**Indoor delivery robot: product brief**

**Who and why**
- Shopping centres with flats above them want orders carried from shop to door without a courier.
- Each operator orders one or a few. We expect 20 a year.
- It is a premium product. Reliability and easy repair sell it, but tooling must pay back over small numbers.

**Duty**
- Carries 20 kg of goods, including a box of 380 × 320 × 350 mm. People load it standing.
- 1.5 litres of leaked drink stays inside.
- Whatever closes the goods space stays where it is let go.
- Runs at 1.8 m/s for 15 hours and recharges within 5.
- Climbs 1:20 ramps and crosses 5 mm floor steps.

**Size and mass**
- At most 800 mm long, 700 mm wide and 1,150 mm high when closed.
- Turns on the spot within a 900 mm circle.
- At most 95 kg empty, so that staff can push it aside.

**Safety**
- Moves among the public, children included.
- Stops within 1.5 m from full speed, fully laden.
- Emergency stop to ISO 13850. No single fault may keep it driving.
- The stop control takes a 110 N blow of the palm.

**Surroundings**
- Dry indoor floors, IP20.

**Charging dock (existing)**
- 18 A, for a 24 V battery.
- Centring tongue 46 mm wide, top 62 mm above the floor.
- Two upward-sprung brushes, 64 mm apart, working at 52 mm height and 65 mm ahead of the tongue's tip.

**Service**
- The battery comes out without dismantling the goods space.

**Making it**
- We have a general workshop for machining, sheet metal, printing and assembly. Regular suppliers do castings, mouldings, gears, springs, coatings and electronics.

The designer's answer:

**What the ramp and the full bin ask of the wheels**

I plan on about 80 kg empty, 62 for the base and 18 for the upper body, so 100 kg laden. Accelerating at 1 m/s² takes 100 N, a 1:20 ramp 49 N and rolling about 20 N. That is 169 N, or 8.5 N m at each of two 200 mm wheels. At 1.8 m/s they turn at 172 rpm.

**Turning inside 900 mm**

Two driven wheels on an axle through the middle let the robot turn about its own centre. The farthest points are the rear antennas, 391 mm out, so the circle is 782 mm. With the axle 216 mm further back, the nose alone would sweep 1,130 mm. Four castors, two ahead and two behind, carry the rest of the weight.

**Keeping both drive wheels on the floor**

On a rigid frame, a wheel over a 5 mm dip could hang between the castors. Each drive unit is therefore sprung, with 15 mm of travel up and 10 mm down.

A swing arm is the simple way. But on an arm 110 mm long, pivoted at axle height, 13 N m of drive shifts the wheel load by 13 / 0.11 = 118 N. I use two upright size 15 profile rails for each unit instead, so drive and braking leave the load alone.

Two springs give about 60 N each, and the unit weighs about 85 N, so each tyre presses with 205 N. At a friction of 0.6 the pair grips with 2 × 205 × 0.6 = 246 N, above the 169 N needed.

**A motor that clears the battery**

The battery, 156 mm wide, belongs low in the middle. That leaves 92 mm between the chassis wall and the wheel. Gears, motor, brake and encoder in a row are 126 mm deep, so they cannot sit on the axle.

Two spur stages, 19:95 and 17:68, give 20:1 and lift the motor 149 mm above the axle, 5 mm clear of the tyre. A 0.75 N m frameless motor gives 15 N m before losses; I rate the wheel at 13 N m. The motor turns at 3,440 rpm. The gears are case-hardened steel, module 1.5, in a milled 6061 case greased for life. The wheel's mid-plane lies only 19 mm outside the centre of the outer 6004 bearing.

A spring-applied 1 N m brake on the rotor gives 20 N m at the wheel. Holding on the ramp takes 2.5 N m.

**Seeing, touching, stopping**

A safety scanner looks through a slot round the nose, over 240 degrees. A low laser watches the floor ahead. Two side lasers scan upright planes for table edges, and four sonars cover the rear.

Grip allows 246 / 100 = 2.46 m/s², so braking from full speed takes 1.8² / (2 × 2.46) = 0.66 m. A 0.2 s reaction would add 0.36 m.

The lower nose is a sprung bumper on two miniature ball rails, so a one-sided push does not jam it. It moves 8 mm and stands 9 mm proud of the nose above at the middle, but only 6 to 7 mm at the corners, where a full stroke ends slightly behind the nose. Its switches are held pressed at rest, so a broken lead also stops the robot.

Stop button and scanner each work two relays with their contacts in series. Either relay takes the torque off and lets the brakes close.

**A frame round the battery**

Two 4 mm aluminium walls form a tunnel for the battery. Four 10 mm bulkheads stand before and behind the drives, and a 4 mm deck closes the top. Two 20 mm square bars carry the upper body: a 5 mm plate, four 20 mm posts and a 3 mm cargo floor. The equipment bay between them holds router, side lasers and operator panel. A 40 mm high folded plinth and the shroud's sides stiffen the thin floor.

**A bin with a lid**

A front door would swing out into the corridor and break the wall that holds back a spill. I choose a fixed bin with a lid, 446 × 390 mm inside. A loose tray in it holds about 5 litres.

The lid opens 100 degrees and stays within the robot's length, though it then stands 1.52 m high. Disc springs press friction washers on its two pins. I estimate 7.5 N m of friction against 4.2 N m of lid weight.

**Dock and energy**

The battery stores 25.6 V × 72 Ah = 1,843 Wh. Fifteen hours allow 123 W on average. At their full 24 V the open brakes would take 19 W of that, so the drive boards hold them open at 12 V, with 5 W. Computer, scanner, lasers, router and open brakes then take about 51 W, which leaves 72 W for driving, lights and the rest. At 18 A a full charge takes 72 / 18 = 4 hours.

Nickel-plated copper contacts under the tail meet the brushes, just ahead of a printed guide for the tongue. They are dead away from the dock.

**Shapes for twenty sets a year**

Injection moulds would never pay back.
- Large covers are 3 mm ABS, vacuum formed over simple formers, so they need draft and round edges.
- Ribs, guards and housings are sintered PA12, where undercuts are free.
- Structure and shroud are laser-cut 5052 sheet, folded where needed. Bars and posts are sawn 6061.
- The bin is ABS sheet, cut flat, bent hot and glued.

The main bought parts are the battery, computer, scanners, castors, rails, bearings, brakes, encoders and motor sets.

**Leads over moving drives**

Motor and encoder leads hang in loose loops above the drive units and follow the 25 mm of travel. They enter the controller through grommets in the walls.

**Assembly and getting back in**

Chassis and castors come first, then bumper, drives, deck and controller. Battery, bay and cargo section follow, and the magnet-held covers go on last. Each drive is built on the bench and, once its springs are out, leaves sideways as one unit. For the battery, one pulls off the rear cover, opens the door, unplugs the pack and slides it out.

**Check against the brief**

- Goods: the box fits the tray's floor, about 425 × 365 mm, with 390 mm of height. People load it standing, over a rim 1.0 m up. The cargo floor's sag under 20 kg is to be tested.
- Spill: to be tested. The empty tray holds about 5 litres on the level, but only about 1.2 round the brief's box, and hard braking can slop drink over its rim. The glued bin then holds the rest, so its back is glued to the floor as well as to the wall, and the six screws through its floor are bedded in neutral silicone.
- Lid holding at any angle: to be tested.
- Ramp: met by calculation, 8.5 N m needed against 13.
- Speed: not shown yet; the motor's maker must confirm 3,440 rpm under load at the pack's lowest voltage.
- 5 mm steps: within the suspension's travel; the crossing is to be tested.
- 15 hours: missed so far at a steady 1.8 m/s, and to be tested. Rolling takes 20 N × 1.8 m/s = 36 W at the wheels and the lights about 15 W, which leaves 21 W of the 72 for losses in the drives and everything else. The gears alone lose 36 × 2 / 13 = 5.5 W, and sonars and fan take 2.4 W. The last 13 W must feed the losses in motors, shaft seals, boards and converter, which may well take more. The pack must grow by what the measured losses still need, at a cost in mass and tunnel room. It must stay under (18 − 2) A × 5 h = 80 Ah, as computer, scanner, lasers and router draw about 46 W, or 2 A, on the dock.
- Charging: 4 hours by calculation, or 72 / 16 = 4.5 with the electronics on; a larger pack takes up to 5.
- Size: met, 708 × 624 × 1,005 mm over stop button, name plate and laser guards, against 800 × 700 × 1,150.
- Turning circle: met, 782 mm against 900.
- Mass: about 80 kg estimated, to be weighed. To push it aside, staff free the brakes with a button that needs power; a way to free them on a dead pack must be added.
- Stopping distance: about 1 m calculated on the level and 1.8² / (2 × 1.97) + 0.36 = 1.2 m down the ramp, to be tested.
- Emergency stop: two channels by design; a fault analysis must still show that no single fault keeps it driving. The button sits 476 mm up, but ISO 13850 advises 600 to 1,700, so it must move up to the rear shroud. The rest of the standard is to be assessed.
- Blow of 110 N: the button sits 88 mm above the panel's feet, so they take 9.7 N m. Its higher mount must be worked out too. To be tested.
- IP20: to be tested.
- Dock: missed so far. Spacing and heights fit, but the contacts' rear edges have no ramp for the sprung brushes and can catch them; guide and contacts must slope down to 52 mm from above the brushes' free height, to be measured. The guide's shoes, which the brushes pass beneath, must still reach below the tongue's 62 mm top to centre on it. Docking is to be tested.
- Battery access: met.
- Cost: not costed.

I accept some weak spots. The bumper's 8 mm only helps at creeping speed; from faster the scanner must stop the robot. The tail has sonars but no bumper, and a child may stand behind as it backs into the dock; that misses the brief, and I do not accept it. A pressure-sensitive strip across it, parted at the rear cover's seams and clear of the dock, must drop both stop relays, even while the robot backs off from a touch at the nose. The controller must limit reversing to 0.1 m/s, which isn't in the model yet. With a 0.2 s reaction the robot then stops in 0.1 × 0.2 + 0.1² / (2 × 2.46) = 0.022 m, so the strip must give more than 22 mm. Its section, its plug at the loose rear cover and its room at the dock have to be worked out. The model that follows has neither this strip nor the larger pack nor the ramps for the dock's brushes nor the higher stop button nor a way to free the brakes on a dead pack, and all five hold up its release. The laser guards stand 62 mm outside the side covers and meet door frames first, so the scanner's fields must cover their full 624 mm. After a hard drop, the droop rubbers can give only 6 mm before the carriages touch their brackets. Their squeeze has to be worked out, and the brackets notched if it is more.

design.py (build123d, millimetres) builds the pieces and their assembly, and ends with product, the parts list, where each made piece names the folder of its shop programs. Its other words: bodies: what moves as one, the first standing still; joins: how the copies of a body hold; joints: a tree, each at 0 in the pose drawn; stops: copies that meet at the end of a range; couples: gears, screws, belts and cables; followers: pushed along until they touch; rolls: how it runs on the floor; springs: their two ends; cables: drawn only; order: each copy with the way it comes from, and how far; show: about six seconds of the product at work; along: threaded on before the wire is fixed; carries: the load of its use; yearly: how many are made in a year; spec: the ratings, loads, sizes and flows of such a product; drives: what moves each axis; tools: tool points with their payload. Part 1 of 5:

FILE: design.py
"""Indoor delivery robot: a differential-drive base, an equipment bay and a lidded cargo bin. The nose points to -x."""
import math
from collections import namedtuple
from functools import cache

from build123d import *


SIDES = (-1, 1)  # left, right
X, Y, Z = Vector(1, 0, 0), Vector(0, 1, 0), Vector(0, 0, 1)
UP, DOWN = (Align.CENTER, Align.CENTER, Align.MIN), (Align.CENTER, Align.CENTER, Align.MAX)
CUT, KEEP = Mode.SUBTRACT, Mode.INTERSECT
PITCH = {3: 0.5, 4: 0.7, 5: 0.8, 6: 1, 8: 1.25}  # ISO 261 coarse
CLEAR = {3: 3.4, 4: 4.5, 5: 5.5, 6: 6.6, 8: 9}  # ISO 273 medium
CLINCH = {4: (5.4, 7.9, 2), 5: (6.4, 8.7, 2), 6: (8.7, 11, 4)}  # self-clinching nuts: hole, body, height
PILOT = 3.1  # for 3.9 tapping screws in printed nylon
BOND = 0.15  # glue line
LEAD_IN = 0.5
GRIP, SLIP = 0.015, 0.02  # a bearing's outer ring in its bore: pressed, N7, or sliding, H7
Rail = namedtuple("Rail", "length width high waist pitch screw head sink top gap across long block holes deep")  # a profile rail, its counterbores, its carriage and the threads in that

# ---- Base skin
SKIN_T, SEAM = 3, 1
SKIRT_Z, SKIN_TOP, HALF_WIDTH, SKIN_Y = 45, 387, 250, 240
SLOT_Z = (177, 225)
BARREL_R, BARREL_Z, BARREL_HALF, BARREL_RIM = 460, 197, 239, 10
NOSE_ROWS = ((210, 338, 0), (305, 336, 0), (405, 328, 0))  # height, reach of the nose, lead of its edge on the side cover
BUMPER_ROWS = tuple((z, 347, 6) for z in (25, 110, 195))
REAR_ROWS = ((25, 347, 304), (200, 347, 309), (405, 341, 295))  # height, reach of the tail, x of its crease
CREASE_Y, DOOR_HALF, DOOR_TOP, BAND_END_X = 195, 129, 340, (95, 125)
FRONT_NOTCH, REAR_NOTCH = (126, 108, 75, 18), (101, 93, 66, 8)  # half width below, half width above, top, corner radius
SONAR_Y, SONAR_Z, SONAR_D, RECESS = (-93, -31, 31, 93), 364, 18, (240, 32)
RECESS_R, RECESS_X, SONAR_SEAT = 430, 338, 1.3
DISC_Z, DISC_D, DISC_CAP_D = 202, 210, 184
RING_D, RING_BORE, RING_H, RING_GROOVE, RING_GROOVE_H, RING_SCREW_R = 218, 150, 8, (88, 101), 5, 82
LIGHT_BOARD_R, LED_R, BOARD_T = (76, 104), 94.5, 1.6
PLATE, NAME_PLATE_T, PLATE_T, FOAM_TAPE = (184, 61), 1, 2, (20, 50, 1.6)
NAME_PLATES = ((-349.2, 136, 351), (349.7, 166, 510))  # x of the crown, height, radius
FILLER_X, FILLER_LAND, FILLER_RECESS, FILLER_T = -139, 10, 6, 2.5

# ---- Chassis
WALL_Y, WALL_T, WALL_R = 84, 4, 5
WALL_OUT, WALL_BEND = WALL_Y + WALL_T, WALL_T + WALL_R
CHASSIS_Z, DECK_Z, DECK_T, WALL_REAR = 48, 359, 4, 300
DECK_TOP = DECK_Z + DECK_T
CHEEK_X, THROAT_X, CHEEK_Z = -295, -215, (170, 232)
BULK_X, BULK_T, BULK_Y, BULK_THREAD = 139, 10, 232, 14
BULK_IN, BULK_OUT = BULK_X - BULK_T / 2, BULK_X + BULK_T / 2
BULK_EDGE_Z, BULK_TOP_Y, STRIKER_Z = (100, 190, 300), (160, 215), (85, 320)
TRAY_Z, TRAY_X, TRAY_STOP_X, TRAY_STOP_Z, RIVET_X, RIVET_Z = 76, (-122, 290), -113, 170, (-90, 20, 120, 220), 57
MOUNT_Z, FRONT_PLATE_T = 106, 8
MOUNT_TOP = MOUNT_Z + FRONT_PLATE_T
BAR, BAR_Y, BAR_LENGTH, BAR_SCREW_X, BAR_TAP_X = 20, 107, 500, (-230, -70, 70, 230), (-170, 170)
PAYLOAD_Z = DECK_TOP + BAR
DECK_PLAN = (-322, (-250, 190), -190, 240, 190, (286, 190), 332)  # nose, its corner, side's start, half width, side's end, tail's corner, tail
BATTERY = (380, 156, 205)
BATTERY_END, BATTERY_TOP = TRAY_STOP_X + BATTERY[0], TRAY_Z + BATTERY[2]
GUIDE_X, GUIDE_LENGTH, GUIDE_PITCH, GUIDE_H, GUIDE_LIP, GUIDE_PLAY, GUIDE_Z = 85, 330, 140, 16, (12, 8), 0.6, (161, BATTERY_TOP - 8)
GUIDE_T = WALL_Y - BATTERY[1] / 2 - GUIDE_PLAY
DOOR_T, DOOR_Z, HINGE_AT, HINGE_Z, HINGE_SCREW_Y, HINGE_SCREW_Z = 4, (80, 335), (304.5, 86), (125, 275), (108, 64), (145, 255)
LATCH_AT, TONGUE_X, DOOR_BUFFER_AT = (-56, 200), 275, (40, 145)
EARS = ((116, 95), (106, 305))  # y, z; the upper pair stands closer, so that the door cover seats only the right way up
CORNER_RIB_END = (245, 228)  # x, y: the ribs end blunt
CONTACT_X, CONTACT_Y, CONTACT_Z, CONTACT_T, CONTACT_SCREW_X, BLOCK_SEAT_Z = (195, 255), 32, 55, 3, (207, 243), 59.5
DOCK_X, DOCK_Y, DOCK_Z, DOCK_BRIDGE, DOCK_SCREW_AT = (278, 325), (24, 100), (54, 62), 70, (284, 12)

# ---- Casters
CASTER_D, CASTER_W, CASTER_H, TRAIL, CASTER_PLATE, CASTER_HOLES, CASTER_T = 75, 41, MOUNT_Z, 26, 76, 60, 2.5
CASTER_PIVOT, CASTER_SWING, CASTER_SPRING_X, CASTER_SPRING_Z = (-17, -60), 10.5, (-48, -22), -32  # the wheel's arm gives 8 mm
CASTER_INSET, BRACKET_SIDE, BRACKET_H, BRACKET_HOLES, BRACKET_Z = 72, 112, 40, (68, 100), 130
CASTERS = [(-236, s * 105) for s in SIDES] + [(BULK_OUT + CASTER_INSET, s * (WALL_OUT + CASTER_INSET)) for s in SIDES]

# ---- Scanners and bumper
SCANNER_X, SCANNER_Z, LOW_LASER_X = -280, 120, -298
BUMPER_TRAVEL, CARRIER_T, SHOULDER, FEELER = 8, 3, 40, (208, 102)
LUG_X = -BULK_IN - SHOULDER
BUMPER_RAIL = Rail(90, 15, 10, 12.6, 40, 3, 6, 4.5, 16, 4, 32, 58.8, 43.4, 25, 4)  # miniature 15 with a long carriage
BUMPER_RAIL_X, POST_AT, POST = -205, (-204, 150), (60, 35)
SWITCH, SWITCH_HOLES, SWITCH_SPACER = (27.8, 15.9, 10.3), [(11.1, 5.15), (-11.1, -5.15)], 20  # microswitch V3
LEVER_ROOT, LEVER_TIP, LEVER_SWING = (-10, 8.5), (16, 11.5), 11  # as the post holds it pressed
CARRIER_Z = SLOT_Z[0] - CARRIER_T
BUMPER_BOSSES = [(x, s * y) for s in SIDES for x, y in ((-318, 105), (-297, 155))]
NOSE_BOSSES, CEILING_BOSSES = [(-268, -150), (-313, 0), (-268, 150)], [(-288, -150), (-315, -70), (-315, 70), (-288, 150)]
BAND_BOSSES, BAND_TAB_X, BAND_TAB_Y, BAND_TAB_H = [(290, -150), (290, 150)], (163, 187), 222, 11
SPEAKER_AT, SPEAKER_CUT, SPEAKER_HOLES = (-243, 293), 61, 53

# ---- Drive unit: origin on the wheel's axle at the gear cover's back, z outward, y up
WHEEL_D, WHEEL_W, TRACK, DRIVE_Y = 200, 50, 410, 100
RIM_D, RIM_FLANGE, RIM_W, RIM_T, RIM_BORE, RIM_PCD = 94, (112, 3), 36, 4, 60, 70  # split rim for a 50-94 tyre
BEAD_STRETCH, BEAD_SQUEEZE = 2.4, 1  # the tyre's beads are stretched over the seat and squeezed between the flanges
HUB_BOSS, HUB_FLANGE, HUB_FLANGE_T, HUB_RECESS = 36, 82, 6, 54
AXLE_Z, WHEEL_IN = WHEEL_D / 2, TRACK / 2 - WHEEL_W / 2 - DRIVE_Y
MODULE, BACKLASH, OUTPUT_TEETH, PINION_TEETH, FIRST_TEETH, MOTOR_TEETH = 1.5, 0.1, 68, 17, 95, 19
LAY_Y = MODULE * (OUTPUT_TEETH + PINION_TEETH) / 2
MOTOR_Y = LAY_Y + MODULE * (FIRST_TEETH + MOTOR_TEETH) / 2
CASE_R, ROOM_R, DEEP_R = (62, 81, 46), (55, 75, 18), 56  # round the axle, the layshaft and the motor
COVER_T, SHELF_Z, FLOOR_Z, CASE_Z = 8, 22, 39.5, 48
WHEEL_RAIL = Rail(140, 15, 15, 11, 60, 4, 7.5, 5.3, 28, 4.3, 34, 61.4, 39.4, 26, 5)  # profile rail 15
RAIL_X, RAIL_Z, LUG_Z, LUG_H, LUG_END, LUG_SINK = 113, 145, 140, 44, 19, 6
LUG_IN, LUG_UP, WHEEL_MID = WALL_OUT + WHEEL_RAIL.top - DRIVE_Y, LUG_Z - AXLE_Z, WHEEL_IN + WHEEL_W / 2
LUG_MID, LUG_TOP = (LUG_IN + CASE_Z) / 2, LUG_Z + LUG_H / 2
COVER_HOLES, DOWELS = [(s * x, y) for x, y in ((62, 8), (50, 134)) for s in SIDES] + [(0, 184)], [(s * 32, 160) for s in SIDES]
SNOUT_PILOT, SNOUT_PCD, SNOUT_FLANGE, SNOUT_END, OUT_BEARING_Z = 50, 65, 8, 102, (44, 80)
OUT_GEAR_Z, OUT_GEAR_W, OUT_GEAR_HUB, FIRST_GEAR_Z, FIRST_GEAR_W, PINION_Z = 23.5, 14, 18.5, 9.5, 10, (22.5, 38.5)
OUT_GEAR_BOSS, FIRST_GEAR_BOSS, END_PLAY, WAVE_H, WHEEL_WASHER_T, LOCK_WASHER_T = 34, 28, 0.3, 1.2, 3, 2.5
MOTOR_PINION_Z, HUB_Z, SHAFT_Z = (9, 20.5), (104, 124), (20.5, 123.5)
MOTOR_OD, MOTOR_PCD, MOTOR_PILOT, STATOR_D, STATOR_Z, SHIELD_Z, BRAKE_Z, BRAKE_L, BRAKE_PCD, CAP_Z = 88, 79, 72, 70, 55, 76, 84, 29, 48, 131
ENCODER_Z, ENCODER_PCD, MOTOR_LEAD_Z, BRAKE_LEAD_Z, ENCODER_LEAD_Z = BRAKE_Z + BRAKE_L, 46, 69.5, 98, 120
KEYS = {"gear": (6, 14, 20, 32.5), "wheel": (6, 14, 20, 114), "first": (5, 10, 14, 15.5), "pinion": (3, 8, 10, 14.5), "brake": (2, 8, 8, 89.5)}  # DIN 6885: width, length, shaft, z
KEY_DEPTH = {2: (1.2, 1), 3: (1.8, 1.4), 5: (3, 2.3), 6: (3.5, 2.8)}  # DIN 6885: in the shaft, in the hub
ANGLE, ANGLE_T, ANGLE_W, STOP_PITCH, STOP_HOLE_Z = 50, 6, 44, 28, 32
BUFFER_D, BUMP_H, DROOP_H, BUMP, DROOP = 20, 30, 15, 15, 10
SPRING_D, SPRING_WIRE, SPRING_COILS, SPRING_FREE, SPRING_L = 28, 2.2, 10, 118, 2 * BUMP_H + BUMP
STOP_Z = (LUG_TOP - LUG_H - DROOP - DROOP_H, LUG_TOP + SPRING_L)  # seats of the droop stops and of the springs
BUMPER_SPRING_D, BUMPER_SPRING_WIRE, BUMPER_SPRING_FREE = 12, 1, 42

# ---- Controller
CASE_X, CASE_Y, CASE_FLOOR, CASE_T, CASE_EAR, STANDOFF = (-190, 240), 78, 296, 1.5, 20, 8
BOARD_Z = CASE_FLOOR + STANDOFF
COMPUTER_X, COMPUTER = -118, (104, 130)
DRIVE_BOARD_AT, DRIVE_BOARD, POWER_BOARD_X, POWER_BOARD = [(0, s * 37) for s in SIDES], (100, 68), 147, (170, 148)
CASE_MID, CASE_LID_Y, CASE_LID_SCREW_X, CASE_LID_SCREW_Y = sum(CASE_X) / 2, 94, (15, 195), 87
# Every way for cables passes the plugs on them
PORT_Z, PORT_D, FRONT_PORT_Y, SIDE_PORT_AT, SIDE_PORT, REAR_PORT_Z, REAR_PORT, LID_PORT = 336, 30, 50, (-10, 326), (80, 32), 330, (120, 40), (110, 30)
FAN, FAN_T, FAN_BORE, FAN_HOLES, FAN_Z = 50, 15, 47, 40, 330
DRIVE_PLUGS = {"supply": (42, 0), "motor": (9, 0), "brake": (22, -29), "hall": (-2, -29), "encoder": (-32, -29), "bus": (-30, 29)}
POWER_PLUGS = {"battery": (72, 0), "charge": (38, 14), "left drive": (70, -53), "right drive": (70, 53), "computer": (54, -12), "converter": (42, -12),
               "left bus": (-72, -14), "right bus": (-72, -26), "scanner": (-72, -38), "left bumper": (-64, -68), "right bumper": (-55, -68), "stop": (-42, -68),
               **{f"sonar {n}": (11 * n - 79, 68) for n in range(1, 5)}, "lid": (-24, 68), "brake": (-14, 68), "on": (-5, 68), "off": (4, 68), "key": (13, 68),
               "left light": (-79, 52), "right light": (-71, 52), "fan": (-63, 52), "low laser": (-24, 50), "left laser": (-15, 50), "right laser": (-6, 50), "computer bus": (4, 50), "battery bus": (16, 50)}
CHARGE_X, CHARGE_PORT_X, CHARGE_PORT_Z, CHARGE_PORT_D = 274, 266, (70, SIDE_PORT_AT[1]), 32

# ---- Equipment bay
ADAPTER_T, SHEET_T, SHEET_R, ROLL_FLAT = 5, 2, 2, 14
BAY_Z = (PAYLOAD_Z + ADAPTER_T, 514)
BAY_PLAN = (-330, (-268, CREASE_Y), -198, 248, 199, (296.5, CREASE_Y), 341)
BAY_Y, POST_X, POST_Y, POST_SCREW_Z = BAY_PLAN[3], (-205, 245), CREASE_Y - SHEET_T - BAR / 2, (415, 487)
BAY_SCREW_X, BAY_SCREW_Y, POST_THREAD = (-160, -90, 90), 228, 17
PANEL, PANEL_R, PANEL_Z, PANEL_X, PANEL_T, STOP_PLATE = (184, 92), 8, 452, 329, 3, (36, 42)
GUSSET_X, GUSSET_Y, GUSSET_T, PANEL_SCREW_X, PANEL_SCREW_Y = 270, 86, 6, (277, 305), 99
SCREEN, SCREEN_HOLES, STOP_AT, BRAKE_AT, ON_AT, OFF_AT, KEY_AT = (80, 56), (84, 72), (-63, 476), (-63, 425), (60, 480), (60, 452), (60, 424)
POD_X, POD_Z, POD_D, POD_ROOT, POD_END, POD_WINDOW, POD_WINDOW_BACK, POD_PCD = 150, 452, 92, 100, 312, (270, 293), 32, 76
LIDAR_Y = 214
ANTENNA_Z, ANTENNA_L, ANTENNA_REAR_Y, ANTENNA_SIDE_X = 469, 170, 146, 250
DEVICE_X, DEVICE_Y, DEVICE_HOLES = -258, 58, 96  # router on the right, converter on the left
STRIP_KNEE, STRIP_GAP, STRIP_T, STRIP_WALL, STRIP_FLANGE = 518, 0.1, 3.2, 4.3, 2.7
STRIP_TOP, STRIP_PLAN = 541, (-306, (-250, 180), -190, 226, 217, (288, 186), 330)
TAPE_W, TAPE_Y, LED_PITCH = 8, 196, 16.5

# ---- Cargo section
FLOOR_T = 3
FLOOR_TOP = STRIP_TOP + FLOOR_T
ROOF_Z, SHROUD_Y, SHROUD_FRONT, SHROUD_BEND_X, SHROUD_CORNER, SHROUD_TAIL, CRESCENT_Z = 1005, 225, -230, 216, (285, 185), 328, 978
SWEEP, FILLER_Y = ((-226, 690), (-179, 872), (-72, ROOF_Z)), 200
SHROUD_SCREW_X, SHROUD_SCREW_Y = (-180, 20, 140), 209
PLINTH_X, PLINTH_Y, PLINTH_EAR, BIN_SCREW_X, PLINTH_SCREW_X = (-240, 140), 108, 42, (-215, -50, 115), (-200, 100)
BIN_X, BIN_Y, BIN_Z, BIN_R, BIN_T, BIN_FLOOR_T, GASKET_T, GASKET_GAP = (-302, 150), 198, 584, 45, 3, 5, 6, 4
LID_T, LID_END, LID_KNEE, LID_Y, LID_SLOPE, LID_SKIRT_Z, LID_CHIN = 1.5, 172, -80, 220, 4.7, 955, (84, 943)
LID_CORNER, LID_NOSE = (-278, 204), (-307, 170)
HANDLE_Z, HANDLE_PITCH, HANDLE_OUT = 959, 134, 29
LID_PIVOT, LID_OPEN, LID_ARM_T, NECK_R, STUD_X, STUD_Z = (200, 987), 100, 6, (35, 50), (-30, 130), 972
WASHER_T, DISC_SPRING_T, DISC_SPRING_H, JAM_NUT_H, LID_PIN_D, LID_PIN_THREAD, POST_BLOCK_AT = 1.6, 0.9, 1.05, 4, 7.94, (17, 29), (181, 895)
HINGE_POST_X, HINGE_POST_T, HINGE_BAR_T, HINGE_SCREW_X, HINGE_THREAD, SPACER_Z = (174, 214), 10, 8, (182, 208), 15, (600, 930)
LID_ARM_Y = LID_Y - LID_T - LID_ARM_T
HINGE_POST_Y, HINGE_POST_TOP = LID_ARM_Y - WASHER_T - HINGE_POST_T, ROOF_Z - LID_T - BOND - HINGE_BAR_T
BLOCK_X, BLOCK_TOP, BLOCK_H, BLOCK_SCREW_Z, BLOCK_MAGNET, BLOCK_SWITCH = (-40, 80), 953, 26, 937, (-8, 17), (10, 19)
FLOOR_PORT, FLOOR_PORT_D = (BLOCK_X[1] + BLOCK_SWITCH[0], 170), 16


# ======== Features
def at(x, y, z, way=Z):
    """A fastener's place: its head looks along way."""
    way = Vector(way)
    return Location(Plane((x, y, z), x_dir=X if abs(way.X) < 1e-6 else Z.cross(way), z_dir=way))


def level(z):
    return Plane.XY.offset(z)


def flank(y):
    """Sketch plane for x and z; its normal is -y."""
    return Plane.XZ.offset(-y)


def station(x):
    """Sketch plane for y and z; its normal is +x."""
    return Plane.YZ.offset(x)


def circle(d, count, start=0, centre=(0, 0)):
    turns = [math.radians(start + k * 360 / count) for k in range(count)]
    return [(centre[0] + d / 2 * math.cos(a), centre[1] + d / 2 * math.sin(a)) for a in turns]


def grid(dx, dy, centre=(0, 0)):
    return [(centre[0] + a * dx / 2, centre[1] + b * dy / 2) for a in SIDES for b in SIDES]


def slab(xs, ys, zs, mode=Mode.ADD):
    with Locations((sum(xs) / 2, sum(ys) / 2, sum(zs) / 2)):
        Box(abs(xs[1] - xs[0]), abs(ys[1] - ys[0]), abs(zs[1] - zs[0]), mode=mode)


def rods(points, d, z0, z1, mode=Mode.ADD):
    with Locations(*[(x, y, z0) for x, y in points]):
        Cylinder(d / 2, z1 - z0, align=UP, mode=mode)


def holes(places, d, depth, under=0):
    """Holes along each place's -z, starting that far under it."""
    with Locations(*[p * Pos(0, 0, -under) for p in places]):
        Cylinder(d / 2, depth, align=DOWN, mode=CUT)


def tapped(places, d, depth, under=0):
    """Blind threads, drilled three pitches deeper."""
    holes(places, d, depth, under)
    holes(places, d - PITCH[d], depth + 3 * PITCH[d], under)


def seats(points, d, floor, *mouths):
    """Bores from floor to the first mouth, with a lead-in at each mouth."""
    rods(points, d, *sorted((floor, mouths[0])), CUT)
    for z, other in zip(mouths, (floor, mouths[0])):
        with Locations(*[at(x, y, z, Z * (z - other)) for x, y in points]):
            Cone(d / 2 - 0.1, d / 2 + LEAD_IN, LEAD_IN + 0.1, align=DOWN, mode=CUT)


def countersunk(places, d, depth):
    """For ISO 10642 heads."""
    holes(places, CLEAR[d], depth)
    with Locations(*places):
        Cone(d / 2, 1.12 * d, 0.62 * d, align=DOWN, mode=CUT)


def outline(points, radius=0):
    face = Face(Wire.make_polygon(points))
    face = face if face.normal_at().Z > 0 else Face(Wire.make_polygon(points[::-1]))
    return face.fillet_2d(radius, face.vertices()) if radius else face


def oval(place, size, depth, under=0):
    """A slot along the place's x, cut like a hole."""
    with BuildSketch(Plane(place).offset(-under)) as slot:
        SlotOverall(*size)
    extrude(slot.sketch, -depth, mode=CUT)


def mirrored(points):
    """A closed outline from its half at positive y."""
    return [*points, *[(x, -y) for x, y in reversed(points)]]


def prism(plane, face, depth, mode=Mode.ADD):
    extrude(plane * face, abs(depth), dir=plane.z_dir * math.copysign(1, depth), mode=mode)


def turned(points, mode=Mode.ADD):
    """Revolves an outline of (diameter, z) about z."""
    revolve(Plane.XZ * outline([(d / 2, z) for d, z in points]), Axis.Z, mode=mode)


def path(*steps):
    """A closed face through points; a step of two points is an arc through the first."""
    here, edges = steps[0], []
    for step in (*steps[1:], steps[0]):
        arc = not isinstance(step, Vector) and not isinstance(step[0], (int, float))
        end = step[1] if arc else step
        if (Vector(end) - Vector(here)).length > 1e-6:
            edges.append(Edge.make_three_point_arc(here, *step) if arc else Edge.make_line(here, end))
        here = end
    face = Face(Wire(edges))
    return face if face.normal_at().Z > 0 else -face


def bent(points, t, r):
    """Section of a sheet with one face on the points and its metal on their left, bent at inside radius r (or one for each corner)."""
    p = [Vector(q) for q in points]
    ways = [(b - a).normalized() for a, b in zip(p, p[1:])]
    lefts = [Z.cross(w) for w in ways]
    radii, faces = r if isinstance(r, tuple) else [r] * len(p), []
    for off in (0, t):
        marks = [[p[0] + lefts[0] * off]]
        for k in range(1, len(p) - 1):
            turn = math.copysign(1, ways[k - 1].cross(ways[k]).Z)
            reach = radii[k - 1] + t if turn > 0 else -radii[k - 1]
            middle = (lefts[k - 1] + lefts[k]).normalized()
            centre = p[k] + middle * (reach / middle.dot(lefts[k]))
            marks.append([centre + n * (off - reach) for n in (lefts[k - 1], middle, lefts[k])])
        faces.append([*marks, [p[-1] + lefts[-1] * off]])
    steps = []
    for mark in faces[0] + [m[::-1] for m in reversed(faces[1])]:
        steps += [mark[0], (mark[1], mark[2])] if len(mark) == 3 else mark
    return path(*steps)


def arc_radius(rise, half, flat=0):
    """Of an arc that runs out into a straight of that length at each end."""
    return (half**2 + rise**2 - flat**2) / (2 * rise)


def rolled(apex, corner, tail):
    """Section of a panel rolled to an arc across y, whose edges are bent back along x as far as tail."""
    way, rise, (x, y) = math.copysign(1, apex), abs(apex - corner[0]), corner
    big = arc_radius(rise, y, ROLL_FLAT)
    turn = math.atan2(y, big - rise) - math.atan2(ROLL_FLAT, big)
    peak = apex + way * big * (1 / math.cos(turn) - 1)
    return bent([(tail, -way * y), (x, -way * y), (peak, 0), (x, way * y), (tail, way * y)], SHEET_T, (SHEET_R, big - SHEET_T, SHEET_R))


def plan(sizes, inset=0):
    """The body's outline from above: an arc at each end, four chamfers and two sides."""
    nose, front, start, y, end, back, tail = sizes
    front_r, back_r = arc_radius(front[0] - nose, front[1]), arc_radius(tail - back[0], back[1])
    corners = [Vector(front), Vector(start, y), Vector(end, y), Vector(back)]
    normals = [(corners[0] - Vector(nose + front_r, 0)).normalized(), *[Z.cross(b - a).normalized() for a, b in zip(corners, corners[1:])],
               (corners[3] - Vector(tail - back_r, 0)).normalized()]
    top = [c - (m + n) * (inset / (1 + m.dot(n))) for c, m, n in zip(corners, normals, normals[1:])]
    low = [Vector(c.X, -c.Y) for c in reversed(top)]
    return path(*top, ((tail - inset, 0), low[0]), *low[1:], ((nose + inset, 0), top[0]))


def handed(part, side):
    return part if side > 0 else mirror(part, Plane.XZ)


def gear_outline(teeth):
    """Involute teeth, 20 degrees, with a tooth on +x."""
    pitch = MODULE * teeth / 2
    base, tip, root = pitch * math.cos(math.radians(20)), pitch + MODULE, pitch - 1.25 * MODULE

    def involute(r):
        a = math.acos(base / max(r, base))
        return math.tan(a) - a

    def point(r, k, s):
        a = k * 2 * math.pi / teeth + s * ((math.pi * MODULE / 2 - BACKLASH) / (2 * pitch) + involute(pitch) - involute(r))
        return (r * math.cos(a), r * math.sin(a))

    low, steps = max(root, base), []
    for k in range(teeth):
        steps += [point(root, k, -1), point(low, k, -1), (point(pitch, k, -1), point(tip, k, -1)), point(tip, k, 1), (point(pitch, k, 1), point(low, k, 1)), point(root, k, 1)]
    return path(*steps)


def key_seat(name):
    """A closed keyway in a shaft, on +x."""
    width, length, d, z = KEYS[name]
    with BuildSketch(station(d / 2 - KEY_DEPTH[width][0])) as seat:
        with Locations((0, z)):
            SlotOverall(length + 0.2, width, rotation=90)
    extrude(seat.sketch, width, mode=CUT)


def key_slot(name, z0, z1):
    """A keyway through a hub, on +x."""
    width, _, d, _ = KEYS[name]
    slab((0, d / 2 + KEY_DEPTH[width][1]), (-width / 2, width / 2), (z0, z1), CUT)


# ======== Places
def drive_place(s):
    return Location(Plane((0, s * DRIVE_Y, AXLE_Z), x_dir=X * -s, z_dir=Y * s))


def on_arc(apex, radius, y, z):
    """A place on the rear arc, looking out."""
    turn = math.asin(y / radius)
    return at(apex - radius * (1 - math.cos(turn)), y, z, (math.cos(turn), math.sin(turn), 0))


def side_antenna_place(s):
    a, b = Vector(BAY_PLAN[4], BAY_Y), Vector(BAY_PLAN[5])
    spot, out = a + (b - a) * ((ANTENNA_SIDE_X - a.X) / (b.X - a.X)), Z.cross(b - a).normalized()
    return at(spot.X, s * spot.Y, ANTENNA_Z, (out.X, s * out.Y, 0))


def behind(places, under):
    """Where the nuts of these screws sit."""
    return [p * at(0, 0, -under, -Z) for p in places]


def rail_screws(places, rail):
    return [p * at(n * rail.pitch, 0, rail.high - rail.sink) for p in places for n in (-1, 0, 1)]


def board_holes(size, centre=(0, 0)):
    return grid(size[0] - 10, size[1] - 10, centre) + [centre] * (size == POWER_BOARD)


DRIVES = [drive_place(s) for s in SIDES]
LAY, MOTOR, TEETH_UP = Pos(0, LAY_Y), Pos(0, MOTOR_Y), Rot(0, 0, 90)
OUT_GEAR_HOLES, WEB_HOLES = (circle(63, 6, 30), 18), (circle(92, 8, 22.5), 25)
HUB_SCREW = at(6.99, 0, 5, X)
MOTOR_LEADS = [at(*p, MOTOR_LEAD_Z, (*p, 0)) for turn in (60, 80, 100, 120) for p in circle(MOTOR_OD, 1, turn)]
CHARGE_PORTS = [at(CHARGE_PORT_X, WALL_OUT, z, Y) for z in CHARGE_PORT_Z]
DRIVE_PORTS = [at(SIDE_PORT_AT[0], s * WALL_OUT, SIDE_PORT_AT[1], Y * s) for s in SIDES]
LUG_Y = DRIVE_Y + LUG_MID
STOP_Y, STOP_ROWS = (LUG_Y - STOP_PITCH / 2, LUG_Y + STOP_PITCH / 2), (STOP_Z[0] - STOP_HOLE_Z, STOP_Z[1] + STOP_HOLE_Z)
LUGS = [(x * RAIL_X, s * LUG_Y) for s in SIDES for x in SIDES]
LUG_HOLES = [p for s in SIDES for p in grid(WHEEL_RAIL.holes, WHEEL_RAIL.holes, (s * RAIL_X, LUG_UP))]
LUG_STUDS = [at(s * RAIL_X, LUG_UP + LUG_H / 2, LUG_MID, Y) for s in SIDES]
RIM_HOLES = circle(RIM_PCD, 4, 45)
WHEEL_RAILS = [Location(Plane((x * RAIL_X, s * WALL_OUT, RAIL_Z), x_dir=Z, z_dir=Y * s)) for s in SIDES for x in SIDES]
BUMPER_RAILS = [Pos(BUMPER_RAIL_X, s * POST_AT[1], MOUNT_TOP) for s in SIDES]
BUMPER_POSTS = [(POST_AT[0], s * POST_AT[1]) for s in SIDES]
SWITCHES = [Pos(x - POST[0] / 2 - LEVER_TIP[1], y, MOUNT_TOP + SWITCH_SPACER) * Rot(0, 0, -90) for x, y in BUMPER_POSTS]
CASE_LIDS = [Pos(CASE_MID, 0, DECK_TOP) * Rot(0, 0, turn) for turn in (180, 0)]
FAN_PLACE = at(CASE_X[0] + CASE_T, 0, FAN_Z, X)
DISCS = [Location(Plane((0, s * (HALF_WIDTH - PLATE_T - RING_H), DISC_Z), x_dir=X, z_dir=Y * s)) for s in SIDES]
PODS = [Location(Plane((POD_X, s * BAY_Y, POD_Z), x_dir=X, z_dir=Y * s)) for s in SIDES]
CASTER_BRACKETS = [Pos(BULK_OUT, s * WALL_OUT, MOUNT_Z) * Rot(0, 0, 45 * s - 45) for s in SIDES]
BAY_POSTS = [(x, s * POST_Y) for x in POST_X for s in SIDES]
WALL_BLOCKS = [Pos(x, s * BIN_Y, BLOCK_TOP) * Rot(0, 0, 90 - 90 * s) for s in SIDES for x in BLOCK_X]
BAY_REAR_R = arc_radius(BAY_PLAN[6] - BAY_PLAN[5][0], CREASE_Y, ROLL_FLAT)
REAR_ANTENNAS = [on_arc(BAY_PLAN[6], BAY_REAR_R, s * ANTENNA_REAR_Y, ANTENNA_Z) for s in SIDES]
ANTENNAS = REAR_ANTENNAS + [side_antenna_place(s) for s in SIDES]
SONARS = [on_arc(RECESS_X, RECESS_R, y, SONAR_Z) for y in SONAR_Y]
CONTROLS = {name: at(PANEL_X, *spot, X) for name, spot in (("stop", STOP_AT), ("brake", BRAKE_AT), ("on", ON_AT), ("off", OFF_AT), ("key", KEY_AT))}
PLATE_TAPES = [Rot(0, 0, 180 * (x < 0)) * on_arc(abs(x) - NAME_PLATE_T, radius - NAME_PLATE_T, s * 60, z) for x, z, radius in NAME_PLATES for s in SIDES]
SLOPE = Plane((LID_KNEE, 0, ROOF_Z)).rotated((0, -LID_SLOPE, 0))  # top of the lid's front half

WALL_SCREWS = [at(x * BULK_X, s * WALL_Y, z, Y * -s) for s in SIDES for x in SIDES for z in BULK_EDGE_Z]
TRAY_RIVETS = [at(x, s * WALL_OUT, RIVET_Z, Y * s) for s in SIDES for x in RIVET_X]
BRACKET_SCREWS = [p for s in SIDES for u in BRACKET_HOLES for p in (at(BULK_OUT + u, s * WALL_Y, BRACKET_Z, Y * -s), at(BULK_OUT + WALL_T, s * (WALL_OUT + u), BRACKET_Z, X))]
BRACKET_NUTS = behind(BRACKET_SCREWS[::2], 2 * WALL_T)
CHEEK_SCREWS = [at(x, s * BAR_Y, MOUNT_TOP + WALL_T) for s in SIDES for x in (-282, -236, -182)]
CASTER_SCREWS = [at(*p, CASTER_H - CASTER_T, -Z) for c in CASTERS for p in grid(CASTER_HOLES, CASTER_HOLES, c)]
CASTER_NUTS = [at(*p, MOUNT_Z + WALL_T) for c in CASTERS[2:] for p in grid(CASTER_HOLES, CASTER_HOLES, c)]
WHEEL_RAIL_SCREWS, BUMPER_RAIL_SCREWS = rail_screws(WHEEL_RAILS, WHEEL_RAIL), rail_screws(BUMPER_RAILS, BUMPER_RAIL)
RAIL_NUTS = behind(WHEEL_RAIL_SCREWS, WHEEL_RAIL.high - WHEEL_RAIL.sink + WALL_T)
GUIDE_SCREWS = [at(GUIDE_X + n * GUIDE_PITCH, s * (WALL_Y - GUIDE_T), z, Y * -s) for s in SIDES for z in GUIDE_Z for n in (-1, 0, 1)]
STOP_SCREWS = [at(x * BULK_OUT, s * y, z, X * x) for z in STOP_ROWS for s in SIDES for x in SIDES for y in STOP_Y]
STRIKERS = [at(x * BULK_X, s * BULK_Y, z, Y * s) for s in SIDES for x in SIDES for z in STRIKER_Z]
DECK_SCREWS = [at(x * BULK_X, s * y, DECK_TOP) for s in SIDES for x in SIDES for y in BULK_TOP_Y]
BAND_SIDE_SCREWS = [at(x, s * BAND_TAB_Y, DECK_Z, -Z) for s in SIDES for x in BAND_TAB_X]
BAR_SCREWS = [at(x, s * BAR_Y, PAYLOAD_Z) for s in SIDES for x in BAR_SCREW_X]
BAR_NUTS = [at(x, s * BAR_Y, DECK_Z - WALL_T, -Z) for s in SIDES for x in BAR_SCREW_X]
SCANNER_SCREWS = [at(*p, MOUNT_Z, -Z) for p in grid(44, 104, (SCANNER_X + 52, 0))]
LOW_LASER_SCREWS = [at(LOW_LASER_X + s * 20, s * 20, MOUNT_TOP) for s in SIDES]
SKID_SCREWS = [at(LOW_LASER_X + 54, s * 20, MOUNT_Z - SHEET_T, -Z) for s in SIDES]
POST_SCREWS = [at(*p, SLOT_Z[0]) for post in BUMPER_POSTS for p in grid(BUMPER_RAIL.holes, BUMPER_RAIL.holes, post)]
SWITCH_SCREWS = [switch * at(*p, SWITCH[2]) for switch in SWITCHES for p in SWITCH_HOLES]
SPRING_SPIGOTS = [at(LUG_X, s * FEELER[0], FEELER[1], X) for s in SIDES]
SPEAKER_SCREWS = [at(x, WALL_OUT + 2, z, Y) for x, z in grid(SPEAKER_HOLES, SPEAKER_HOLES, SPEAKER_AT)]
BLOCK_SCREWS = [at(x, 0, BLOCK_SEAT_Z, -Z) for x in CONTACT_SCREW_X]
DOCK_SCREWS = [at(DOCK_SCREW_AT[0], s * DOCK_SCREW_AT[1], BLOCK_SEAT_Z, -Z) for s in SIDES]
CONTACT_SCREWS = [at(x, s * CONTACT_Y, CONTACT_Z - CONTACT_T, -Z) for s in SIDES for x in CONTACT_SCREW_X]
HINGE_SCREWS = [at(WALL_REAR + 2, y, z, X) for y in HINGE_SCREW_Y for z in HINGE_SCREW_Z]
EAR_SCREWS = [at(WALL_REAR + 4, s * y, z, X) for s in SIDES for y, z in EARS]
DOOR_BUFFERS = [at(WALL_REAR, s * DOOR_BUFFER_AT[0], DOOR_BUFFER_AT[1], X) for s in SIDES]
CASE_SCREWS = [at(x, s * 60, DECK_TOP + CASE_T) for x in (CASE_X[0] - 13, CASE_X[1] + 13) for s in SIDES]
CASE_LID_HOLES = [at(x, s * CASE_LID_SCREW_Y, CASE_T) for x in CASE_LID_SCREW_X for s in SIDES]
CASE_LID_SCREWS = [half * p for half in CASE_LIDS for p in CASE_LID_HOLES]
FAN_SCREWS = [FAN_PLACE * at(*p, FAN_T) for p in grid(FAN_HOLES, FAN_HOLES)]
STANDOFFS = [p for size, c in ((COMPUTER, (COMPUTER_X, 0)), *[(DRIVE_BOARD, c) for c in DRIVE_BOARD_AT], (POWER_BOARD, (POWER_BOARD_X, 0))) for p in board_holes(size, c)]
FRONT_PORTS = [at(CASE_X[0], s * FRONT_PORT_Y, PORT_Z, -X) for s in SIDES]
REAR_WINDOW, LID_WINDOW = at(CASE_X[1], 0, REAR_PORT_Z, X), Pos(0, 0, CASE_T) * Rot(0, 0, 90)
TIE_HOLES = [at(s * 6, 0, 0) for s in SIDES]  # a pair beside each port takes the tie that holds its cables
ADAPTER_SCREWS = [at(x, s * BAR_Y, BAY_Z[0]) for s in SIDES for x in BAR_TAP_X]
BAY_END_SCREWS = [at(x, s * CREASE_Y, z, Y * s) for x in POST_X for s in SIDES for z in POST_SCREW_Z]
BAY_SIDE_SCREWS = [at(x, s * BAY_SCREW_Y, PAYLOAD_Z, -Z) for s in SIDES for x in BAY_SCREW_X]
PANEL_SCREWS = [at(x, s * PANEL_SCREW_Y, BAY_Z[0] + GUSSET_T) for s in SIDES for x in PANEL_SCREW_X]
SCREEN_SCREWS = [at(PANEL_X - PANEL_T - 8 - BOARD_T, y, z, -X) for y, z in grid(*SCREEN_HOLES, (0, PANEL_Z))]
POD_SCREWS = [p * at(x, y, -SHEET_T, -Z) for p in PODS for x, y in circle(POD_PCD, 4)]
LIDAR_SCREWS = [at(POD_X + x, s * (LIDAR_Y - SHEET_T), POD_Z + x, Y * -s) for s in SIDES for x in (-20, 20)]
LIDAR_FOOT_SCREWS = [at(POD_X + x, s * (LIDAR_Y - 20), BAY_Z[0] + SHEET_T) for s in SIDES for x in (-20, 20)]
DEVICE_SCREWS = [at(DEVICE_X, side * DEVICE_Y + s * DEVICE_HOLES / 2, BAY_Z[0] + 3) for side in SIDES for s in SIDES]
SHROUD_SCREWS = [at(x, s * SHROUD_SCREW_Y, FLOOR_TOP + SHEET_T) for s in SIDES for x in SHROUD_SCREW_X]
PLINTH_SCREWS = [at(x, s * 80, FLOOR_TOP + SHEET_T) for s in SIDES for x in PLINTH_SCREW_X]
BIN_SCREWS = [at(x, s * (PLINTH_Y + 28), BIN_Z + BIN_FLOOR_T) for s in SIDES for x in BIN_SCREW_X]
HINGE_POST_SCREWS = [at(x, s * (HINGE_POST_Y + HINGE_POST_T / 2), STRIP_TOP, -Z) for s in SIDES for x in HINGE_SCREW_X]
HINGE_POST_ENDS = [at(x, 0, z, way) for x in HINGE_SCREW_X for z, way in ((FLOOR_TOP, -Z), (HINGE_POST_TOP, Z))]
HINGE_BAR_SCREWS = [at(x, s * (HINGE_POST_Y + HINGE_POST_T / 2), HINGE_POST_TOP + HINGE_BAR_T) for s in SIDES for x in HINGE_SCREW_X]
SPACER_SCREWS = [at(LID_PIVOT[0], s * (SHROUD_CORNER[1] - SHEET_T), z, Y * -s) for s in SIDES for z in SPACER_Z]
WALL_BLOCK_SCREWS = [p * at(x, -BIN_T, BLOCK_SCREW_Z - BLOCK_TOP, -Y) for p in WALL_BLOCKS for x in (-10, 10)]
POST_BLOCK_SCREWS = [at(POST_BLOCK_AT[0], s * HINGE_POST_Y, POST_BLOCK_AT[1], Y * -s) for s in SIDES]
LID_STUDS = [at(x, s * LID_Y, STUD_Z, Y * -s) for s in SIDES for x in STUD_X]
LID_PINS = [at(LID_PIVOT[0], s * LID_ARM_Y, LID_PIVOT[1], Y * -s) for s in SIDES]
HANDLE_SCREWS = [at(LID_NOSE[0] + LID_T, s * HANDLE_PITCH / 2, HANDLE_Z, X) for s in SIDES]


# ======== Base covers
def barrel(z):
    """Half length of the side covers, over their rim."""
    return BARREL_HALF + BARREL_RIM - BARREL_R + math.sqrt(BARREL_R**2 - (z - BARREL_Z) ** 2)


def nose_section(z, reach, lead, wall, half=HALF_WIDTH):
    radius = arc_radius(reach - barrel(z) - lead, SKIN_Y)
    x = radius - reach - math.sqrt((radius - wall) ** 2 - half**2)
    return path((x, -half), ((wall - reach, 0), (x, half)), (wall - 146, half), (wall - 146, -half))


@cache
def front_body(rows, wall=0):
    with BuildPart() as part:
        loft([level(z) * nose_section(z, reach, lead, wall) for z, reach, lead in rows])
    return part.part


@cache
def rear_body(wall=0):
    sections = []
    for z, reach, crease_x in REAR_ROWS:
        crease, edge = Vector(crease_x, CREASE_Y), Vector(barrel(z), SKIN_Y)
        way = (edge - crease).normalized()
        m, n = (crease - Vector(reach - arc_radius(reach - crease_x, CREASE_Y), 0)).normalized(), way.cross(Z)
        a = crease - (m + n) * (wall / (1 + m.dot(n)))
        b = a + way * ((HALF_WIDTH - a.Y) / way.Y)
        sections.append(level(z) * path((100 + wall, -b.Y), (b.X, -b.Y), (a.X, -a.Y), ((reach - wall, 0), a), b, (100 + wall, b.Y)))
    with BuildPart() as part:
        loft(sections)
    return part.part


def skin(outer, inner, ys, zs):
    add(outer)
    slab((-400, 400), ys, zs, KEEP)
    slab((-150, 150), (-HALF_WIDTH, HALF_WIDTH), zs, CUT)
    add(inner, mode=CUT)


def notch_outline(sizes):
    below, above, top, radius = sizes
    under = radius + 12
    lean = (below - above) / (top - SKIRT_Z) * under
    return outline([(-below - lean, SKIRT_Z - under), (below + lean, SKIRT_Z - under), (above, top), (-above, top)], radius)


def make_nose_cover():
    with BuildPart() as part:
        skin(front_body(NOSE_ROWS), front_body(NOSE_ROWS, SKIN_T), (-SKIN_Y, SKIN_Y), (SLOT_Z[1], SKIN_TOP))
    return part.part


def make_bumper_cover():
    with BuildPart() as part:
        skin(front_body(BUMPER_ROWS), front_body(BUMPER_ROWS, SKIN_T), (-SKIN_Y, SKIN_Y), (SKIRT_Z, SLOT_Z[0]))
        prism(station(-400), notch_outline(FRONT_NOTCH), 150, CUT)  # for the low laser
    return part.part


def make_door_cover():
    with BuildPart() as part:
        skin(rear_body(), rear_body(SKIN_T), (-DOOR_HALF, DOOR_HALF), (SKIRT_Z, DOOR_TOP))
        prism(station(300), notch_outline(REAR_NOTCH), 100, CUT)  # for the dock's tongue
    return part.part


def make_corner_cover(side):
    with BuildPart() as part:
        skin(rear_body(), rear_body(SKIN_T), (side * (DOOR_HALF + SEAM), side * SKIN_Y), (SKIRT_Z, DOOR_TOP))
    return part.part


def sonar_recess(wall):
    with BuildPart() as part:
        for x, grow in ((RECESS_X - 28, -6), (RECESS_X + 12, 6)):
            with BuildSketch(station(x)):
                with Locations((0, SONAR_Z)):
                    SlotOverall(RECESS[0] + grow + 2 * wall, RECESS[1] + grow + 2 * wall)
        loft()
        rods([(RECESS_X - RECESS_R, 0)], 2 * (RECESS_R - wall), 300, 420, CUT)
    return part.part


@cache
def band_room():
    with BuildPart() as part:
        add(rear_body(SKIN_T))
        add(sonar_recess(SKIN_T), mode=CUT)
    return part.part


def make_sonar_band():
    with BuildPart() as outside:
        add(rear_body())
        add(sonar_recess(0), mode=CUT)
        fillet([edge for face in outside.faces() for lip in face.inner_wires() for edge in lip.edges()], SKIN_T)
        fillet(outside.faces().sort_by_distance((RECESS_X, 0, SONAR_Z))[0].edges(), 1.8)
    with BuildPart() as part:
        skin(outside.part, band_room(), (-SKIN_Y, SKIN_Y), (DOOR_TOP + SEAM, SKIN_TOP))
        holes(SONARS, SONAR_D + 0.5, 10, -2)
    return part.part


@cache
def side_body(wall=0):
    """The flat of a right side cover, with its bevelled barrel ends."""
    slope = BARREL_RIM / (HALF_WIDTH - SKIN_Y - SEAM)
    sections = []
    for y in (SKIN_Y - 30 - wall, HALF_WIDTH - wall):
        off = (y - SKIN_Y - SEAM) * slope + wall * math.hypot(1, slope)
        a, b, c = [(barrel(z) - off, z) for z in (SKIRT_Z - 15, BARREL_Z, SKIN_TOP + 15)]
        sections.append(flank(y) * path(a, (b, c), (-c[0], c[1]), ((-b[0], b[1]), (-a[0], a[1]))))
    with BuildPart() as part:
        loft(sections, ruled=True)
    return part.part


def band_side_outline(gap):
    return outline([(BAND_END_X[1] - gap, DOOR_TOP + SEAM - gap), (280, DOOR_TOP + SEAM - gap), (280, SKIN_TOP + 46), (2 * BAND_END_X[0] - BAND_END_X[1] - gap, SKIN_TOP + 46)], 10)


def side_skin():
    add(side_body())
    add(side_body(SKIN_T), mode=CUT)
    slab((-300, 300), (SKIN_Y + SEAM, HALF_WIDTH + 1), (SKIRT_Z, SKIN_TOP), KEEP)


def make_side_cover(side):
    with BuildPart() as part:
        side_skin()
        holes([at(0, HALF_WIDTH, DISC_Z, Y)], DISC_D, 10)
        slab((-300, 0), (SKIN_Y, HALF_WIDTH), SLOT_Z, CUT)
        prism(flank(HALF_WIDTH), band_side_outline(SEAM), 12, CUT)
    return handed(part.part, side)


def make_slot_filler():
    """The recessed floor of the scanner's slot, between the bulkhead and the light disc."""
    half = (SLOT_Z[1] - SLOT_Z[0]) / 2
    with BuildPart() as part:
        slab((FILLER_X, 0), (-half - FILLER_LAND, half + FILLER_LAND), (-FILLER_RECESS - FILLER_T, 0))
        slab((FILLER_X, 0), (-half, half), (-FILLER_RECESS, 0), CUT)
        rods([(0, 0)], RING_D + 3, -FILLER_RECESS - FILLER_T, 0, CUT)
    return part.part


def make_band_side(side):
    with BuildPart() as part:
        side_skin()
        prism(flank(HALF_WIDTH + 1), band_side_outline(0), 12, KEEP)
        slab((BAND_TAB_X[0] - 7, BAND_TAB_X[1] + 7), (BAND_TAB_Y - 7, HALF_WIDTH - 1), (DECK_TOP, DECK_TOP + BAND_TAB_H))
        holes(BAND_SIDE_SCREWS[2:], PILOT, BAND_TAB_H, DECK_T)
    return handed(part.part, side)


def make_nose_frame():
    low, high = SLOT_Z[1] + CARRIER_T, DECK_Z - 12
    with BuildPart() as part:
        for z in (low, high):
            slab((-350, -260), (-160, 160), (z, z + 12))
        for s in SIDES:
            slab((-350, -260), (s * 146, s * 154), (low, DECK_Z))
        add(front_body(NOSE_ROWS, SKIN_T + 8), mode=CUT)
        for bosses, z in ((CEILING_BOSSES, low), (NOSE_BOSSES, high)):
            for x, y in bosses:
                slab((-350, x + 6), (y - 6, y + 6), (z, z + 12))
            rods(bosses, PILOT, z, z + 12, CUT)
        add(front_body(NOSE_ROWS, SKIN_T + BOND), mode=KEEP)
    return part.part


def make_bumper_frame():
    with BuildPart() as part:
        slab((-350, -260), (-162, 162), (CARRIER_Z - 12, CARRIER_Z))
        for s in SIDES:
            slab((-350, -260), (s * 140, s * 150), (SKIRT_Z + 15, CARRIER_Z))
        add(front_body(BUMPER_ROWS, SKIN_T + 4), mode=CUT)
        for x, y in BUMPER_BOSSES:
            slab((-350, x + 6), (y - 6, y + 6), (CARRIER_Z - 12, CARRIER_Z))
        rods(BUMPER_BOSSES, PILOT, CARRIER_Z - 12, CARRIER_Z, CUT)
        add(front_body(BUMPER_ROWS, SKIN_T + BOND), mode=KEEP)
    return part.part


def make_band_rib(side):
    x, y = BAND_BOSSES[1]
    with BuildPart() as part:
        slab((260, 350), (y - 16, y + 36), (DECK_Z - 14, DECK_Z))
        add(rear_body(SKIN_T + 6), mode=CUT)
        slab((x - 6, 350), (y - 6, y + 6), (DECK_Z - 14, DECK_Z))
        rods([(x, y)], PILOT, DECK_Z - 14, DECK_Z, CUT)
        add(rear_body(SKIN_T + BOND), mode=KEEP)
    return handed(part.part, side)


def make_corner_rib(side):
    with BuildPart() as part:
        for _, z in EARS:
            slab((CORNER_RIB_END[0], 350), (DOOR_HALF + 5, CORNER_RIB_END[1]), (z - 5, z + 5))
        add(rear_body(SKIN_T + 7), mode=CUT)
        slab((WALL_REAR, 350), (DOOR_HALF + 3, DOOR_HALF + 8), (EARS[0][1] - 10, EARS[1][1] + 10))
        for y, z in EARS:
            slab((WALL_REAR, WALL_REAR + 4), (y - 10, DOOR_HALF + 5), (z - 10, z + 10))
        holes(EAR_SCREWS[2:], CLEAR[5], 4)
        add(rear_body(SKIN_T + BOND), mode=KEEP)
    return handed(part.part, side)

def make_door_frame():
    with BuildPart() as part:
        for grow, mode in ((5, Mode.ADD), (-5, CUT)):
            half = [(y + grow, z + grow * way) for (y, z), way in zip(EARS, SIDES)]
            prism(station(WALL_REAR), outline([*half, *[(-y, z) for y, z in reversed(half)]]), 50, mode)
        add(rear_body(SKIN_T + 5), mode=CUT)
        with Locations(*[p * Pos(0, 0, 2) for p in EAR_SCREWS]):
            Cylinder(8, 40, align=UP)
        holes(EAR_SCREWS, 10.1, 8, -8)  # each cup holds a magnet and fits over a screw's head
        add(rear_body(SKIN_T + BOND), mode=KEEP)
    return part.part


def make_magnet_cup():
    with BuildPart() as part:
        top = HALF_WIDTH - SKIN_T - BULK_Y
        turned([(11.1, 2), (16, 2), (16, top - 3), (28, top - 2), (28, top), (0, top), (0, 8), (10.1, 8), (10.1, 2.5)])
    return part.part


def make_light_ring():
    with BuildPart() as part:
        turned([(RING_BORE, 0), (RING_D, 0), (RING_D, RING_H - 1), (DISC_D - 1, RING_H - 1), (DISC_D - 1, RING_H), (RING_BORE, RING_H)])
        turned([(2 * RING_GROOVE[0], 0), (2 * RING_GROOVE[1], 0), (2 * RING_GROOVE[1], RING_GROOVE_H), (2 * RING_GROOVE[0], RING_GROOVE_H)], CUT)  # for the LEDs
        rods(circle(2 * RING_SCREW_R, 4, 45), 3, 0, RING_H, CUT)
    return part.part


def make_disc_cap():
    with BuildPart() as part:
        Cylinder(DISC_CAP_D / 2, PLATE_T, align=UP)
    return part.part


def make_light_board():
    with BuildPart() as part:
        Cylinder(LIGHT_BOARD_R[1], BOARD_T, align=UP)
        Hole(LIGHT_BOARD_R[0])
        rods(circle(2 * RING_SCREW_R, 4, 45), 3.2, 0, BOARD_T, CUT)
    return part.part


def make_name_plate(radius):
    """Curved to its cover, with the crown of its face at the origin."""
    turn, flat = (PLATE[0] / 2 - 10) / radius, 10
    peak, leg = radius * (1 / math.cos(turn) - 1), radius * math.tan(turn) + flat
    ends = [(peak - leg * math.sin(turn), s * leg * math.cos(turn)) for s in SIDES]
    with BuildPart() as part:
        prism(level(-PLATE[1] / 2), bent([ends[0], (peak, 0), ends[1]], NAME_PLATE_T, radius - NAME_PLATE_T), PLATE[1])
    return part.part
